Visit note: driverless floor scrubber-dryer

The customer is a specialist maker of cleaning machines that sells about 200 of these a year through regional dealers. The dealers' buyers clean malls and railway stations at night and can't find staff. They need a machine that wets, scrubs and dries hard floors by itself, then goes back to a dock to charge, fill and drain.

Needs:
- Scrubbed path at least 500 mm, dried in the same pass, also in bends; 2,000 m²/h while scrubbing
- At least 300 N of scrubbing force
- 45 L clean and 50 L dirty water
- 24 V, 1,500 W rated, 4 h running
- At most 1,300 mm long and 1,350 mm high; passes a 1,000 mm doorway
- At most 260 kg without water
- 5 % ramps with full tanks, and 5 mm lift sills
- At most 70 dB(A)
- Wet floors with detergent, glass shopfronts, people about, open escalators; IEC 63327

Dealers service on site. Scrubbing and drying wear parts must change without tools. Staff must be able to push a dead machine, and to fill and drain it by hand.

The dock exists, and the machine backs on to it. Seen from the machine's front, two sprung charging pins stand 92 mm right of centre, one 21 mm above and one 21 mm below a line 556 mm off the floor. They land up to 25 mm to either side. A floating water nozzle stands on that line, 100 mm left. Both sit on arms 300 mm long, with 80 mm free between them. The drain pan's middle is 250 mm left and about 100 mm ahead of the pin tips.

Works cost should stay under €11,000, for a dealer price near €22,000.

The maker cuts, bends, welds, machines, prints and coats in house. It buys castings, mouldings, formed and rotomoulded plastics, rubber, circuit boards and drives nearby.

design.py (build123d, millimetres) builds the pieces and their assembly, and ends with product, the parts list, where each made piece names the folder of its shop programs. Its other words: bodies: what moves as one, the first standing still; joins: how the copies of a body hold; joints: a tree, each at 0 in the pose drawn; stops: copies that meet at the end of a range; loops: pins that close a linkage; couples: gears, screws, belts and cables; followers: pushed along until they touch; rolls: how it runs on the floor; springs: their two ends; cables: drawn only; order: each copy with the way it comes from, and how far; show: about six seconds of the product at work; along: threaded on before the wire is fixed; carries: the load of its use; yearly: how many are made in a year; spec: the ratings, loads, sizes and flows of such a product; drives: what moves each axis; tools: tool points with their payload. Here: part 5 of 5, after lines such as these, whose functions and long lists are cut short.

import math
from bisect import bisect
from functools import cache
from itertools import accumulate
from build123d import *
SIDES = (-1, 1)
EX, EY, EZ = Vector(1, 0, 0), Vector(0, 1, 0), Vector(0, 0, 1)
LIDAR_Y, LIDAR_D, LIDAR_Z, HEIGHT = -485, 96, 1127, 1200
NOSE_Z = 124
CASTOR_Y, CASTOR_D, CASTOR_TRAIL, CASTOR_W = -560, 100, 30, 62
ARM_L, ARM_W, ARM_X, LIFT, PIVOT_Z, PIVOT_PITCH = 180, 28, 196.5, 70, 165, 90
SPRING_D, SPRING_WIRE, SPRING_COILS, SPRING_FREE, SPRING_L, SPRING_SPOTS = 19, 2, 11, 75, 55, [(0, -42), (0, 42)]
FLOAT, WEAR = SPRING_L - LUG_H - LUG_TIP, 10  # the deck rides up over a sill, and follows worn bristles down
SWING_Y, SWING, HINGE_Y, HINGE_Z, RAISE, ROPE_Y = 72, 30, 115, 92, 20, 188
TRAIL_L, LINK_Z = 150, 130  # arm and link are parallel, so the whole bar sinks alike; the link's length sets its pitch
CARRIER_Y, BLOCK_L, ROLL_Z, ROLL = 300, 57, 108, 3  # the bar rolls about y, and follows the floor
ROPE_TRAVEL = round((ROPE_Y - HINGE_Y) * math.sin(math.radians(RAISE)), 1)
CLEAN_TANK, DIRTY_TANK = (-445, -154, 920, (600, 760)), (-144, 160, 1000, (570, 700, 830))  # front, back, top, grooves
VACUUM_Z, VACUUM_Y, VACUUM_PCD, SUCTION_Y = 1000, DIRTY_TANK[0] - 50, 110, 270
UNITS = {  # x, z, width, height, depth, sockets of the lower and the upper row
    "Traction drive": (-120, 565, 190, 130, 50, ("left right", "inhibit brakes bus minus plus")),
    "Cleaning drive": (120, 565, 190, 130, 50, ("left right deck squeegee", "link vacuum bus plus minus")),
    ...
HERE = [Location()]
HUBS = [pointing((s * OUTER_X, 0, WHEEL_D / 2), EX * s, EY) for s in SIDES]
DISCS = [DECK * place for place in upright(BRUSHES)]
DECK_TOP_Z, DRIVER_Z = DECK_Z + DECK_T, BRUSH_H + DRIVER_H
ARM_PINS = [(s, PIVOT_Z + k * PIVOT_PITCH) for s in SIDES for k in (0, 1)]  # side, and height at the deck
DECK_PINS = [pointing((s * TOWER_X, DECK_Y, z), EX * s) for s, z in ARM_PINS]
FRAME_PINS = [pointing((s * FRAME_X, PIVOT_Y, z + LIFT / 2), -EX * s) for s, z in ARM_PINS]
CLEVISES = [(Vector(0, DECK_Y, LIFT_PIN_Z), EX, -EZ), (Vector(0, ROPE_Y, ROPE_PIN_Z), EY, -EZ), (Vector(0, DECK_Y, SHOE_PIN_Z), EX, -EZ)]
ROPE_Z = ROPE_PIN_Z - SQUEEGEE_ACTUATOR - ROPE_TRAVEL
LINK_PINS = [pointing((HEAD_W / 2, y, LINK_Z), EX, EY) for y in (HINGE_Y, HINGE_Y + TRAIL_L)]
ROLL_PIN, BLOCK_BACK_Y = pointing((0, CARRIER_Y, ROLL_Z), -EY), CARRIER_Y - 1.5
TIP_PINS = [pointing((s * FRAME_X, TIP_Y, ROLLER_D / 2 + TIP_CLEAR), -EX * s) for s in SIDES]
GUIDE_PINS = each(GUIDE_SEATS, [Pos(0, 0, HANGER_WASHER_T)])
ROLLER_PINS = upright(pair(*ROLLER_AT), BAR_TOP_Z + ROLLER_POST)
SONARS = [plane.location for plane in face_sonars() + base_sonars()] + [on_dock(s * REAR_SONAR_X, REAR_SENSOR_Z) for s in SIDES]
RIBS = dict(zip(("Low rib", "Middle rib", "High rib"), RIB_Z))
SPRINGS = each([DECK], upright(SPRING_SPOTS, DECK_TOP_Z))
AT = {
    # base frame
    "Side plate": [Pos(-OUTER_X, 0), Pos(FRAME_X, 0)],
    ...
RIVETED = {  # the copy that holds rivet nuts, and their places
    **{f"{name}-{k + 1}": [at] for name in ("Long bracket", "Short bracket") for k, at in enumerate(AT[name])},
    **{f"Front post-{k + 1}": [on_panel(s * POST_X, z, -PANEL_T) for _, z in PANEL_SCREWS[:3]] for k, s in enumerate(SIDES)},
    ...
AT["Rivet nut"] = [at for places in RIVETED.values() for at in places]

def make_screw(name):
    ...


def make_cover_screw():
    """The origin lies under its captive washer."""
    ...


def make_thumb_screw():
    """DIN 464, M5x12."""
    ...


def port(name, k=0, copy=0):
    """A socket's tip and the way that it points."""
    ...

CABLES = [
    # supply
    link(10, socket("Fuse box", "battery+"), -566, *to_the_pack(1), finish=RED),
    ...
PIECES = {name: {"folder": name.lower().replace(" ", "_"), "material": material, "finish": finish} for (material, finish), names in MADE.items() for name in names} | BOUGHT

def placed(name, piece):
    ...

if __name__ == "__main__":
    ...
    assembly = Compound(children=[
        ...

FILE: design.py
        *placed("Tower bolt", make_screw("Tower bolt")),  # Tower bolt
        *placed("Drive pin", make_screw("Drive pin")),  # Drive pin
        *placed("Brush motor screw", make_screw("Brush motor screw")),  # Brush motor screw
        *placed("Driver screw", make_screw("Driver screw")),  # Driver screw
        *placed("Tank bolt", make_screw("Tank bolt")),  # Tank bolt
        *placed("Frame bolt", make_screw("Frame bolt")),  # Frame bolt
        *placed("Castor bolt", make_screw("Castor bolt")),  # Castor bolt
        *placed("Wheel bolt", make_screw("Wheel bolt")),  # Wheel bolt
        *placed("Battery bolt", make_screw("Battery bolt")),  # Battery bolt
        *placed("Post end screw", make_screw("Post end screw")),  # Post end screw
        *placed("Hub bolt", make_screw("Hub bolt")),  # Hub bolt
        *placed("Handle bolt", make_screw("Handle bolt")),  # Handle bolt
        *placed("Screen screw", make_screw("Screen screw")),  # Screen screw
        *placed("Shroud screw", make_screw("Shroud screw")),  # Shroud screw
        *placed("Camera arm screw", make_screw("Camera arm screw")),  # Camera arm screw
        *placed("Band screw", make_thumb_screw()),  # Band screw
        *placed("Side screw", make_cover_screw()),  # Side screw
        *placed("Rear screw", make_cover_screw()),  # Rear screw
        *placed("Cap screw", make_screw("Cap screw")),  # Cap screw
        *placed("Top screw", make_screw("Top screw")),  # Top screw
        *placed("Hatch screw", make_screw("Hatch screw")),  # Hatch screw
        *placed("Liner screw", make_screw("Liner screw")),  # Liner screw
        *placed("Eye screw", make_screw("Eye screw")),  # Eye screw
        *placed("Guide screw", make_screw("Guide screw")),  # Guide screw
        *placed("Rear camera screw", make_screw("Rear camera screw")),  # Rear camera screw
        *placed("Pad screw", make_screw("Pad screw")),  # Pad screw
        *placed("Roll stop", make_screw("Roll stop")),  # Roll stop
        *placed("Dock screw", make_screw("Dock screw")),  # Dock screw
        *placed("Clip screw", make_screw("Clip screw")),  # Clip screw
    ])


# ---- The product
def copies(*names):
    return [f"{name}-{k + 1}" for name in names for k in range(len(AT.get(name, HERE)))]


def share(k, *names):
    """The left (0) or right (1) half of the copies of each piece."""
    return [copy for name in names for every in [copies(name)] for copy in every[k * len(every) // 2:(k + 1) * len(every) // 2]]


def some(name, *numbers):
    return [f"{name}-{n}" for n in numbers]


def xyz(vector):
    return [round(v, 4) + 0.0 for v in vector]


def place_of(copy):
    name, _, number = copy.rpartition("-")
    return AT.get(name, HERE)[int(number) - 1]


def put(what, way, travel=60):
    return [{"put": copies(what) if isinstance(what, str) else what, "from": xyz(way), "travel": travel}]


def fit(what, travel=45, sign=1):
    """Each copy comes in along its own z; those that point the same way go in one step."""
    ways = {}
    for copy in copies(what) if isinstance(what, str) else what:
        ways.setdefault(tuple(xyz(Plane(place_of(copy)).z_dir * sign)), []).append(copy)
    return [step for way, alike in ways.items() for step in put(alike, way, travel)]


def beside(name, back):
    """Screws that are brought in from the robot's sides, then along their axes."""
    return [{"put": [copy], "path": [xyz(back), [math.copysign(150, place_of(copy).position.X), 0, 0]]} for copy in copies(name)]


def first(*what):
    return [{"put": list(what)}]


def aside(name, steps, *path):
    """A group that is built on the bench, and its moves from its place outward."""
    return [{"group": name, "steps": steps}, {"put": ["@" + name], "path": [xyz(move) for move in path]}]


def joined(kind, firsts, seconds):
    """Joins copies in pairs; a single second takes them all."""
    return [[a, b, kind] for a, b in zip(firsts, seconds * len(firsts) if len(seconds) == 1 else seconds, strict=True)]


def hinge(name, on, moves, at, axis, **more):
    return {"name": name, "type": "hinge", "on": on, "moves": moves, "at": xyz(at), "axis": xyz(axis), **more}


HANDS = ("left", "right")
RIVET_NUTS = {holder: [f"Rivet nut-{k}" for k in range(last - len(places) + 1, last + 1)] for (holder, places), last in zip(RIVETED.items(), accumulate(map(len, RIVETED.values())))}
ARMS = [f"{hand} {level} arm" for hand in HANDS for level in ("lower", "upper")]
ROLLERS = [f"{hand} {kind}" for kind in ("guide wheel", "end roller", "anti-tip roller") for hand in HANDS]
BAR = copies("Squeegee plate", "Rear wall", "Front wall", "Spigot", "Wheel hanger", "Roller post", "Weld nut")
GROMMETS = copies("Hose grommet", "Rope bush", "Exhaust grommet")
TRIMS = copies(*[name + " trim" for name in RIBS])

BODIES = {
    "chassis": copies("Tray"),
    **{f"{hand} wheel": share(k, "Traction shaft", "Axle", "Bearing inner ring", "Inner spacer", "Axle circlip", "Axle washer", "Axle screw", "Wheel", "Tyre", "Wheel bolt") for k, hand in enumerate(HANDS)},
    "castor fork": copies("Castor fork"),
    "castor wheels": copies("Castor wheels"),
    **{arm: [f"{name}-{k + 1}" for name in ("Lift arm", "Pivot bush", "Spacer bush")] for k, arm in enumerate(ARMS)},
    "deck": copies("Deck plate", "Shroud", "Skirt", "Shroud screw", "Tower", "Tower bolt", "Brush motor", "Brush motor screw", "Nozzle", "Deck spring", "Spring guide")
    + some("Short pivot", 1, 2, 3, 4) + some("Pivot nut", 1, 2, 3, 4, 11, 12),
    "shoe": ["Shoe-1", "Clevis pin-3", "Clevis nut-3"] + some("Lug", 5, 6) + some("Pivot bush", 7, 8),
    **{f"{hand} brush": share(k, "Brush shaft", "Brush driver", "Brush magnet", "Drive pin", "Driver washer", "Driver screw", "Brush back", "Bristles") for k, hand in enumerate(HANDS)},
    "deck actuator": copies("Deck actuator"),
    "deck rod": copies("Deck actuator rod"),
    "swing head": copies("Swing head", "Swing bush") + some("Short pivot", 5, 6, 9),
    "squeegee arm": copies("Trailing arm", "Eye bolt", "Eye nut") + some("Pivot bush", 5, 6, 9, 10),
    "pitch link": copies("Pitch link"),
    "pitch block": copies("Pitch block", "Roll stop", "Roll bush") + some("Short pivot", 7, 8, 10),
    "squeegee": BAR + copies("Bar carrier", "Roll pivot", "Roll nut", "Squeegee knob", "Rear blade", "Front blade", "Rear band", "Front band", "Band screw", "Hanger washer")
    + some("Long pivot", 5, 6, 7, 8) + some("Pivot nut", 9, 10),
    **{roller: [f"Roller-{k + 1}"] for k, roller in enumerate(ROLLERS)},
    "squeegee rod": copies("Squeegee actuator rod"),
}

JOINS = [
    # MIG welds of the base frame, the upper frame, the bumper and the shoe; TIG welds of the squeegee bar
    *[[plate, other, "weld"] for plate in copies("Side plate") for other in copies("Tray", "Bulkhead", "Cross beam", "Rear beam")],
    ["Nose plate-1", "Bulkhead-1", "weld"],
    *joined("weld", copies("Lug"), copies("Cross beam", "Cross beam", "Lift beam", "Lift beam", "Shoe", "Shoe")),
    *joined("weld", copies("Long bracket"), 2 * copies("Side plate") + copies("Rail")),
    *joined("weld", copies("Short bracket"), copies("Rail") + 2 * copies("Platform", "Cross rail") + 2 * copies("Side plate") + 2 * copies("Rear post")),
    *joined("weld", copies("Swing stop"), copies("Tray")),
    *joined("weld", copies("Handle sleeve"), copies("Rear post")),
    *joined("weld", copies("Front post", "Rear post"), copies("Platform")),
    *joined("weld", copies("Front post", "Rear post"), 2 * copies("Rail")),
    *joined("weld", copies("Rail"), copies("Cross rail")),
    *joined("weld", copies("Rear post"), copies("Lift beam")),
    *[join for post in ("Front post", "Rear post") for join in joined("weld", copies(*RIBS), len(RIBS) * copies(post))],
    *joined("glue", TRIMS, copies(*RIBS)),
    ["Bumper web-1", "Bumper band-1", "weld"],
    *joined("weld", BAR[1:], BAR[:1]),
    *[[nut, holder, "crimp"] for holder, nuts in RIVET_NUTS.items() for nut in nuts],
    # spin welds of the tanks; seals, cages and hoses
    *joined("weld", copies("Tank barb", "Outlet elbow"), copies("Clean tank")),
    *joined("weld", copies("Drain elbow", "Vacuum spigot", "Suction elbow"), copies("Recovery tank")),
    *joined("weld", copies("Tank insert"), 4 * copies("Clean tank") + 6 * copies("Recovery tank")),
    *joined("press", copies("Level switch"), copies("Level seal")),
    *joined("snap", copies("Level seal"), 2 * copies("Clean tank") + copies("Recovery tank")),
    *joined("snap", GROMMETS, copies("Platform")),
    ["Plate grommet-1", "Side plate-2", "snap"],
    ["Filler gasket-1", "Top cover-1", "glue"],
    ["Filler cap-1", "Clean tank-1", "press"],
    ["Battery plug-1", "Battery-1", "press"],
    *joined("glue", copies("Edge trim"), copies("Bulkhead")),
    ["Cable bush-1", "Scanner cone-1", "press"],
    *joined("snap", copies("Float shut-off", "Debris basket"), copies("Vacuum spigot", "Suction elbow")),
    *joined("press", copies("Vacuum spigot", "Vacuum motor"), copies("Vacuum sleeve")),
    *joined("press", copies("Drain valve", "Drain plug"), copies("Drain hose")),
    *joined("clamp", copies("Drain clamp", "Hose clip"), copies("Drain hose")),
    # bearings, bushes and magnets
    *joined("press", copies("Bearing inner ring"), some("Axle", 1, 1, 2, 2)),
    *joined("press", copies("Bearing outer ring", "Hub seal"), some("Hub housing", 1, 1, 2, 2, 1, 2)),
    *joined("press", copies("Pivot bush", "Spacer bush"), copies("Lift arm") + [copy for copy in copies("Trailing arm", "Shoe", "Trailing arm") for _ in SIDES] + copies("Lift arm")),
    *joined("press", copies("Swing bush"), copies("Swing head")),
    *joined("press", copies("Roll bush"), copies("Pitch block")),
    *joined("glue", copies("Brush magnet"), copies("Brush driver")),
    *joined("magnet", copies("Brush back"), copies("Brush magnet")),
    ["Skirt-1", "Shroud-1", "clamp"],
    # covers
    ["Sensing edge-1", "Bumper band-1", "glue"],
    *joined("glue", copies("Face panel", "Slot window", "Waist block", "Left cheek block", "Right cheek block"), copies("Front shell")),
    *joined("glue", copies("Left eye", "Right eye", "Brow window"), copies("Face panel")),
    *joined("glue", copies("Base block", "Recess window"), copies("Base cover")),
    ["Dome plug-1", "Base cover-1", "snap"],
    *joined("press", copies("Block insert"), copies("Waist block", "Base block", "Left cheek block", "Right cheek block")),  # knurled and set hot
]

JOINTS = [
    *[hinge(f"{hand} wheel", "chassis", f"{hand} wheel", hub.position, EX) for hand, hub in zip(HANDS, HUBS)],
    hinge("castor swivel", "chassis", "castor fork", (0, CASTOR_Y, NOSE_Z - 8), EZ),
    hinge("castor wheels", "castor fork", "castor wheels", AT["Castor wheels"][0].position, EX),
    *[hinge(arm, "chassis", arm, pin.position, -EX) for arm, pin in zip(ARMS, FRAME_PINS)],
    hinge("deck level", ARMS[0], "deck", DECK_PINS[0].position, EX),
    hinge("actuator sway", "chassis", "deck actuator", CLEVISES[0][0], EX),
    {"name": "deck lift", "type": "slide", "on": "deck actuator", "moves": "deck rod", "at": xyz(CLEVISES[2][0]), "axis": [0, 0, 1], "range": [-WEAR, LIFT]},
    {"name": "deck float", "type": "slide", "on": "deck", "moves": "shoe", "at": xyz(CLEVISES[2][0]), "axis": [0, 0, -1], "range": [0, FLOAT]},
    *[hinge(f"{hand} brush", "deck", f"{hand} brush", disc.position + EZ * DECK_TOP_Z, EZ) for hand, disc in zip(HANDS, DISCS)],
    hinge("squeegee swing", "chassis", "swing head", (0, SWING_Y, HINGE_Z), EZ, range=[-SWING, SWING]),
    # in work the rod goes 25 further out, so that the rope is slack in turns and hollows, and the bar sinks by BLADE_SET; both ranges begin on the unbent blades
    hinge("squeegee hinge", "swing head", "squeegee arm", (0, HINGE_Y, HINGE_Z), EX, range=[0, RAISE]),
    hinge("squeegee level", "squeegee arm", "pitch block", (0, HINGE_Y + TRAIL_L, HINGE_Z), -EX),
    hinge("pitch link", "swing head", "pitch link", LINK_PINS[0].position, EX),
    hinge("squeegee roll", "pitch block", "squeegee", ROLL_PIN.position, EY, range=[-ROLL, ROLL], after={"squeegee lift": ROPE_TRAVEL}, holds_by="load"),
    {"name": "squeegee lift", "type": "slide", "on": "chassis", "moves": "squeegee rod", "at": [0, ROPE_Y, ROPE_Z], "axis": [0, 0, 1], "range": [0, ROPE_TRAVEL]},
    *[hinge(roller, "chassis" if pin in TIP_PINS else "squeegee", roller, pin.position, EZ if pin in ROLLER_PINS else EX) for roller, pin in zip(ROLLERS, GUIDE_PINS + ROLLER_PINS + TIP_PINS)],
]


def rivet_steps(*holders):
    return fit([nut for holder in holders for nut in RIVET_NUTS[holder]], 15)


def hub_steps(k):
    """The circlips are sprung into their grooves with pliers; "opened" stands for that."""
    out, (inner, outer) = EX * SIDES[k], (share(k, f"Bearing {ring} ring") for ring in ("inner", "outer"))
    stack = [[inner[0], outer[0]], share(k, "Outer spacer"), share(k, "Inner spacer"), [inner[1], outer[1]]]
    hub = [*first(*share(k, "Hub housing")), *[step for parts in stack for step in put(parts, out, 70)], {"put": share(k, "Hub circlip"), "in_place": "opened"},
           *put(share(k, "Hub seal"), out), *put(share(k, "Axle"), out, 70), {"put": share(k, "Axle circlip"), "in_place": "opened"}]
    return [{"put": share(k, "Traction motor", "Traction shaft"), "path": [xyz(-out * 56), [0, -160, 0]]}, *aside(f"{HANDS[k]} hub", hub, out * 80),
            *fit(share(k, "Hub bolt")), *fit(share(k, "Axle washer")), *fit(share(k, "Axle screw")), *put(share(k, "Wheel", "Tyre"), out, 80), *fit(share(k, "Wheel bolt"))]


def driver_steps(k):
    driver = first(*share(k, "Brush driver")) + put(share(k, "Drive pin"), -EZ) + put(share(k, "Brush magnet"), -EZ)
    return aside(f"{HANDS[k]} driver", driver, -EZ * 90) + fit(share(k, "Driver washer")) + fit(share(k, "Driver screw"))


def arm_steps(k):
    arm = first(f"Lift arm-{k + 1}") + fit([f"Pivot bush-{k + 1}"]) + fit([f"Spacer bush-{k + 1}"])
    return aside(ARMS[k] + " with bushes", arm, EX * ARM_PINS[k][0] * 40) + fit([f"Short pivot-{k + 1}"]) + fit([f"Pivot nut-{k + 1}"], 20)


def sonar_steps(*numbers):
    return [step for n in numbers for step in put([f"Sonar-{n}", *some("Sonar ring", 2 * n - 1, 2 * n)], Plane(SONARS[n - 1]).z_dir) + fit([f"Sonar nut-{n}"], 25)]


def block_steps(*blocks):
    """Each block takes its insert, then is bonded in from behind."""
    return [step for block, n in blocks for step in aside(f"block {n}", first(block) + fit([f"Block insert-{n}"]), EY * 200)]


def camera_steps(holder, camera, k):
    return first(holder) + fit([camera]) + fit(some("Camera screw", 2 * k + 1, 2 * k + 2), 20)


BASE_FRAME = [
    *first("Tray-1"), *put(["Side plate-1"], -EX), *put(["Side plate-2"], EX), *put("Bulkhead", -EY), *put("Nose plate", -EZ), *put(copies("Cross beam", "Rear beam"), EZ),
    *put(some("Lug", 1, 2), -EZ), *fit("Swing stop"), *fit(some("Long bracket", 1, 2, 3, 4) + some("Short bracket", 7, 8, 9, 10), 80),
    *rivet_steps(*some("Long bracket", 1, 2, 3, 4), *some("Short bracket", 7, 8, 9, 10)),
]
DECK_STEPS = [
    *first("Deck plate-1"), *fit("Deck spring"), *aside("shoe with lugs", first("Shoe-1") + put(some("Lug", 5, 6), -EZ) + fit(some("Pivot bush", 7, 8)), EZ * 60),
    *fit("Spring guide", 80), *fit(some("Pivot nut", 11, 12), 20),
    *put(copies("Deck actuator", "Deck actuator rod"), EZ), *fit(["Clevis pin-3"]), *fit(["Clevis nut-3"], 20), *fit("Nozzle"), *fit("Tower"), *fit("Tower bolt"),
    *[step for k in range(4) for step in arm_steps(k)],
    *put(share(0, "Brush motor", "Brush shaft"), EZ, 240), *put(share(1, "Brush motor", "Brush shaft"), EZ, 240), *fit("Brush motor screw"),
    *put("Shroud", -EZ), *fit("Shroud screw"), *put("Skirt", -EZ), *driver_steps(0), *driver_steps(1),
]
BAR_STEPS = [
    *first("Squeegee plate-1"), *put(copies("Rear wall", "Front wall", "Wheel hanger", "Weld nut"), -EZ), *put(copies("Spigot", "Roller post"), EZ),
    *put("Rear blade", -EZ), *put("Front blade", -EZ), *put("Rear band", -EZ), *put("Front band", -EZ), *fit("Band screw", 14),
    *fit("Hanger washer"), *fit(some("Roller", 1, 2, 3, 4)), *fit(some("Long pivot", 5, 6, 7, 8)), *fit(some("Pivot nut", 9, 10), 20),
]
CARRIER_STEPS = [
    *first("Pitch block-1"), *fit("Roll bush", 15), *fit("Roll stop"), *put("Bar carrier", EY), *fit("Roll pivot", 80), *fit("Roll nut", 20),
]
UPPER_STEPS = [
    *first("Platform-1"), *put(copies("Front post", "Rear post") + some("Short bracket", 3, 5), EZ), *put("Rail", EZ), *put("Cross rail", EZ), *put("Lift beam", EY), *put(some("Lug", 3, 4), -EZ),
    *fit(some("Short bracket", 1, 2, 4, 6, 11, 12, 13, 14) + some("Long bracket", 5, 6), 80), *fit("Handle sleeve"),
    *[step for k, s in enumerate(SIDES) for step in put(share(k, *RIBS), EX * s) + put(TRIMS[k::2], EX * s)],
    *rivet_steps(*some("Long bracket", 5, 6), *some("Short bracket", 1, 2, 3, 4, 5, 6, 11, 12, 13, 14), *copies("Front post", "Rail", "Platform")), *fit(GROMMETS, 20),
    {"put": copies("Squeegee actuator", "Squeegee actuator rod"), "path": [[45, 0, 0], [0, 120, 0]]}, *fit(["Clevis pin-2"]), *fit(["Clevis nut-2"], 20),
    *aside("clean tank", first("Clean tank-1") + fit(some("Tank insert", 1, 2, 3, 4)) + fit(copies("Tank barb", "Outlet elbow")), EZ * 700),
    *aside("recovery tank", first("Recovery tank-1") + fit(copies("Tank insert")[4:]) + fit(copies("Vacuum spigot", "Drain elbow")) + [{"put": ["Float shut-off-1"], "path": [[0, 100, 0], [0, 0, 240]]}], EZ * 700),
    *fit("Tank bolt"), *fit("Suction elbow"), {"put": ["Debris basket-1"], "path": [[0, -72, 0], [0, 0, 260]]}, *fit("Level seal", 20), *fit("Level switch", 70),
]
HEAD_STEPS = [
    *first("Head plate-1"), *rivet_steps("Head plate-1"), *fit("Lidar mount"), *put(copies("Lidar base", "Lidar window"), EZ), *fit("Lidar screw", 60), *fit(copies("Cap standoff", "Cover standoff")),
    *aside("vacuum motor", first("Vacuum motor-1") + fit("Vacuum buffer"), -EY * 50, -EZ * 100), *fit("Vacuum screw"), *fit("Vacuum sleeve"),
]
PANEL_STEPS = [
    *first("Electronics panel-1"), *fit(copies(*UNITS)), *fit("Unit screw"), *fit("Board standoff"), *fit("Controller board"), *fit("Board screw"),
    *aside("level camera", camera_steps("Level arm-1", "Depth camera-1", 0), -EY * 80), *aside("brow camera", camera_steps("Brow arm-1", "Depth camera-2", 1), -EY * 80),
    *fit("Camera arm screw"),
]
SHELL_STEPS = [
    *first("Front shell-1"), *fit("Slot window", sign=-1), *block_steps(("Waist block-1", 1), ("Waist block-2", 2), ("Left cheek block-1", 7), ("Right cheek block-1", 8)),
    *aside("face", first("Face panel-1") + put(copies("Left eye", "Right eye"), EY) + put("Eye board", EY) + fit("Eye screw") + fit("Brow window") + sonar_steps(1, 2), -EY * 200),
]
DOCK_STEPS = [
    *first("Dock plate-1"), *rivet_steps("Dock plate-1"), *fit("Fill elbow", sign=-1), *fit("Fill coupling"), *put("Actuator guide", -EY), *fit("Guide screw"),
    *sonar_steps(5, 6), *fit(["Dock camera-2"]), *fit("Rear camera screw"), *fit("Rear drop sensor"), *fit(some("Drop sensor screw", 5, 6, 7, 8)),
    *aside("charging block", first("Charging block-1") + fit("Charging contact") + fit("Pad screw") + fit("Contact lug") + fit("Contact washer") + fit("Contact screw"), EY * 60), *fit("Charging block screw", 50),
]
ORDER = [
    *BASE_FRAME, {"put": copies("Edge trim"), "in_place": "wound"},
    *put(copies("Castor plate", "Castor fork", "Castor wheels"), -EZ), *fit("Castor bolt"),
    *put("Swing post", -EZ), *fit("Post screw"), *hub_steps(0), *hub_steps(1),
    *fit(some("Roller", 5, 6)), *fit(some("Long pivot", 9, 10)), *fit(some("Pivot nut", 13, 14), 20),
    *aside("deck", DECK_STEPS, -EZ * 450), *fit(some("Long pivot", 1, 2, 3, 4)), *fit(some("Pivot nut", 5, 6, 7, 8), 20), *fit(["Clevis pin-1"]), *fit(["Clevis nut-1"], 20),
    *aside("swing head", first("Swing head-1") + fit("Swing bush"), -EZ * 100), *fit("Post washer"), *fit("Post end screw"),
    *aside("trailing arm", first("Trailing arm-1") + fit(some("Pivot bush", 5, 6, 9, 10), 15) + fit("Eye bolt") + fit("Eye nut", 20), -EZ * 80), *fit(some("Short pivot", 5, 6)),
    *aside("bar carrier", CARRIER_STEPS, EY * 80), *fit(some("Short pivot", 7, 8)), *fit("Pitch link"), *fit(some("Short pivot", 9, 10)),
    *fit(copies("Pump", "Water valve", "Drain valve", "Speaker")), *fit(some("Fitting screw", 1, 2, 5, 6, 7, 8, 9, 10)), *fit("Filter"), *fit(some("Fitting screw", 3, 4)), *fit("Plate grommet", 20),
    *put("Gap liner", -EY, 200), *fit("Liner screw"), *fit("Conduit"), *put("Sensor shelf", EZ, 100), *fit("Shelf screw"), *fit("Drop sensor"), *fit(some("Drop sensor screw", 1, 2, 3, 4)),
    *aside("scanner", first("Scanner cone-1") + put("Scanner", -EZ), -EY * 150), *aside("dock camera", camera_steps("Camera stand-1", "Dock camera-1", 2), EZ * 60), *fit("Scanner screw"), *fit("Cable bush", 20),
    *aside("upper frame", UPPER_STEPS, EZ * 100), *beside("Frame bolt", EZ * 30),
    *aside("head", HEAD_STEPS, -EY * 25, EZ * 220), *fit("Head bolt"),
    *aside("electronics", PANEL_STEPS, -EY * 100), *fit("Panel screw"),
    *fit("Bumper buffer"), *aside("bumper", first("Bumper band-1") + put("Bumper web", EZ) + put("Sensing edge", -EY, 300), -EZ * 150), *fit("Bumper screw"),
    *aside("base cover", first("Base cover-1") + block_steps(*zip(copies("Base block"), range(3, 7))) + fit(copies("Recess window", "Dome plug")) + sonar_steps(3, 4), -EY * 340),
    *aside("shell", SHELL_STEPS, -EY * 340), *fit("Block screw"), *fit("Cheek screw"),
    *aside("dock", DOCK_STEPS, EY * 100), *fit("Dock screw"),
    *aside("rear cover", first("Rear cover-1") + fit("Hose clip") + fit("Clip screw") + fit("Clip nut", 20), EY * 180), *fit("Rear screw"), *put("Handle", EY), *beside("Handle bolt", -EY * 95),
    *aside("drain hose", first("Drain hose-1") + put("Drain clamp", -EY) + fit("Drain plug"), EY * 180),
    *put("Left panel", -EX), *put("Right panel", EX), *fit("Side screw"),
    *put("Head cap", EZ, 110), *fit("Cap screw"),
    *aside("top", first("Top cover-1") + put(copies("Screen", "Filler gasket"), -EZ) + fit("Screen screw") + fit(copies("Stop button", "Key switch", "Reset button", "Brake button"), 60) + fit("Button nut", 50), EZ * 100), *fit("Top screw"),
    *put("Battery", EY, 330), *fit("Battery bolt"), {"put": ["Battery plug-1"], "path": [[30, 0, 0], [0, 150, 0]]}, *put("Battery hatch", EY, 100), *fit("Hatch screw"),
    *fit("Filler cap"), *fit("Lid gasket"), *fit("Tank lid"), *fit("Lid knob"),
    *put(share(0, "Brush back", "Bristles"), -EZ), *put(share(1, "Brush back", "Bristles"), -EZ),
    *aside("squeegee bar", BAR_STEPS, -EZ * 120), *fit("Squeegee knob"),
]

product = {
    "name": "Autonomous twin-disc floor scrubber",
    "yearly": 200,
    "pieces": PIECES,
    "bodies": BODIES,
    "joins": JOINS,
    "joints": JOINTS,
    "loops": [{"between": [arm, "deck"], "at": xyz(pin.position), "axis": [1, 0, 0]} for arm, pin in zip(ARMS[1:], DECK_PINS[1:])]
    + [{"between": ["deck rod", "shoe"], "at": xyz(CLEVISES[2][0]), "axis": [1, 0, 0]}, {"between": ["pitch link", "pitch block"], "at": xyz(LINK_PINS[1].position), "axis": [1, 0, 0]}],
    "stops": [{"joint": "squeegee swing", "at": -s * SWING, "between": ["Swing head-1", stop]} for s, stop in zip(SIDES, copies("Swing stop"))]
    + [{"joint": "deck float", "at": 0, "between": ["Pivot bush-7", "Spring guide-1"]}, {"joint": "deck float", "at": FLOAT, "between": ["Lug-5", "Deck plate-1"]}]
    + [{"joint": "squeegee roll", "at": s * ROLL, "between": ["Roll stop-1", "Bar carrier-1"]} for s in SIDES],
    "springs": [{"copy": copy, "from": ["deck", xyz(at.position)], "to": ["shoe", xyz(at.position + EZ * SPRING_L)]} for copy, at in zip(copies("Deck spring"), SPRINGS)],
    "followers": [{"joint": "deck float", "between": ["Pivot bush-7", "Spring guide-1"], "toward": -1}],  # off the floor, the deck hangs on the guides' heads
    "couples": [{"follows": "squeegee hinge", "drive": "squeegee lift", "ratio": RAISE / ROPE_TRAVEL, "cable": True}],
    "rolls": {"along": [0, -1, 0], "wheels": [["left wheel", "Tyre-1"], ["right wheel", "Tyre-2"], ["castor wheels", "Castor wheels-1"]]},
    "drives": [
        *[{"joint": f"{hand} wheel", "by": share(k, "Traction motor", "Traction shaft"), "rated": 29, "peak": 80, "speed": 690, "brake": True} for k, hand in enumerate(HANDS)],
        *[{"joint": f"{hand} brush", "by": share(k, "Brush motor", "Brush shaft"), "rated": 10.5, "peak": 25, "speed": 1200, "brake": False} for k, hand in enumerate(HANDS)],
        # the actuators' screws lock themselves
        *[{"joint": f"{name.lower()} lift", "by": copies(f"{name} actuator", f"{name} actuator rod"), "rated": 750, "peak": 900, "speed": 15, "brake": True} for name in ("Deck", "Squeegee")],
    ],
    "tools": [{"on": "Platform-1", "at": [0, -130, 700], "payload_kg": 95}],
    "carries": [{"on": ["Clean tank-1"], "newtons": 450}, {"on": ["Recovery tank-1"], "newtons": 500}],
    "cables": CABLES,
    "order": ORDER,
    "show": [
        {"light": True, "move": {"deck lift": LIFT, "squeegee lift": ROPE_TRAVEL}, "seconds": 0.8},
        {"move": {"deck lift": 0, "squeegee lift": 0, "left brush": 180, "right brush": -180}, "seconds": 1},
        {"move": {"roll": 500, "left brush": 1440, "right brush": -1440, "squeegee swing": 22}, "seconds": 1.5, "steady": True},
        {"move": {"roll": 1000, "left brush": 2700, "right brush": -2700, "squeegee swing": -22}, "seconds": 1.5, "steady": True},
        {"move": {"roll": 1200, "left brush": 3240, "right brush": -3240, "squeegee swing": 0}, "seconds": 0.7},
        {"move": {"deck lift": LIFT, "squeegee lift": ROPE_TRAVEL}, "seconds": 1},
    ],
    "spec": {"grams": 230000, "size": [None, None, HEIGHT], "volts": 24, "watts": 1500, "run_hours": 4,
             "flows": [{"of": "air", "bar": 0.12, "in": xyz(port("Suction elbow")[0] + EZ * 5), "out": [0, DIRTY_TANK[0] - 24, VACUUM_Z], "bore": 25}]},
}
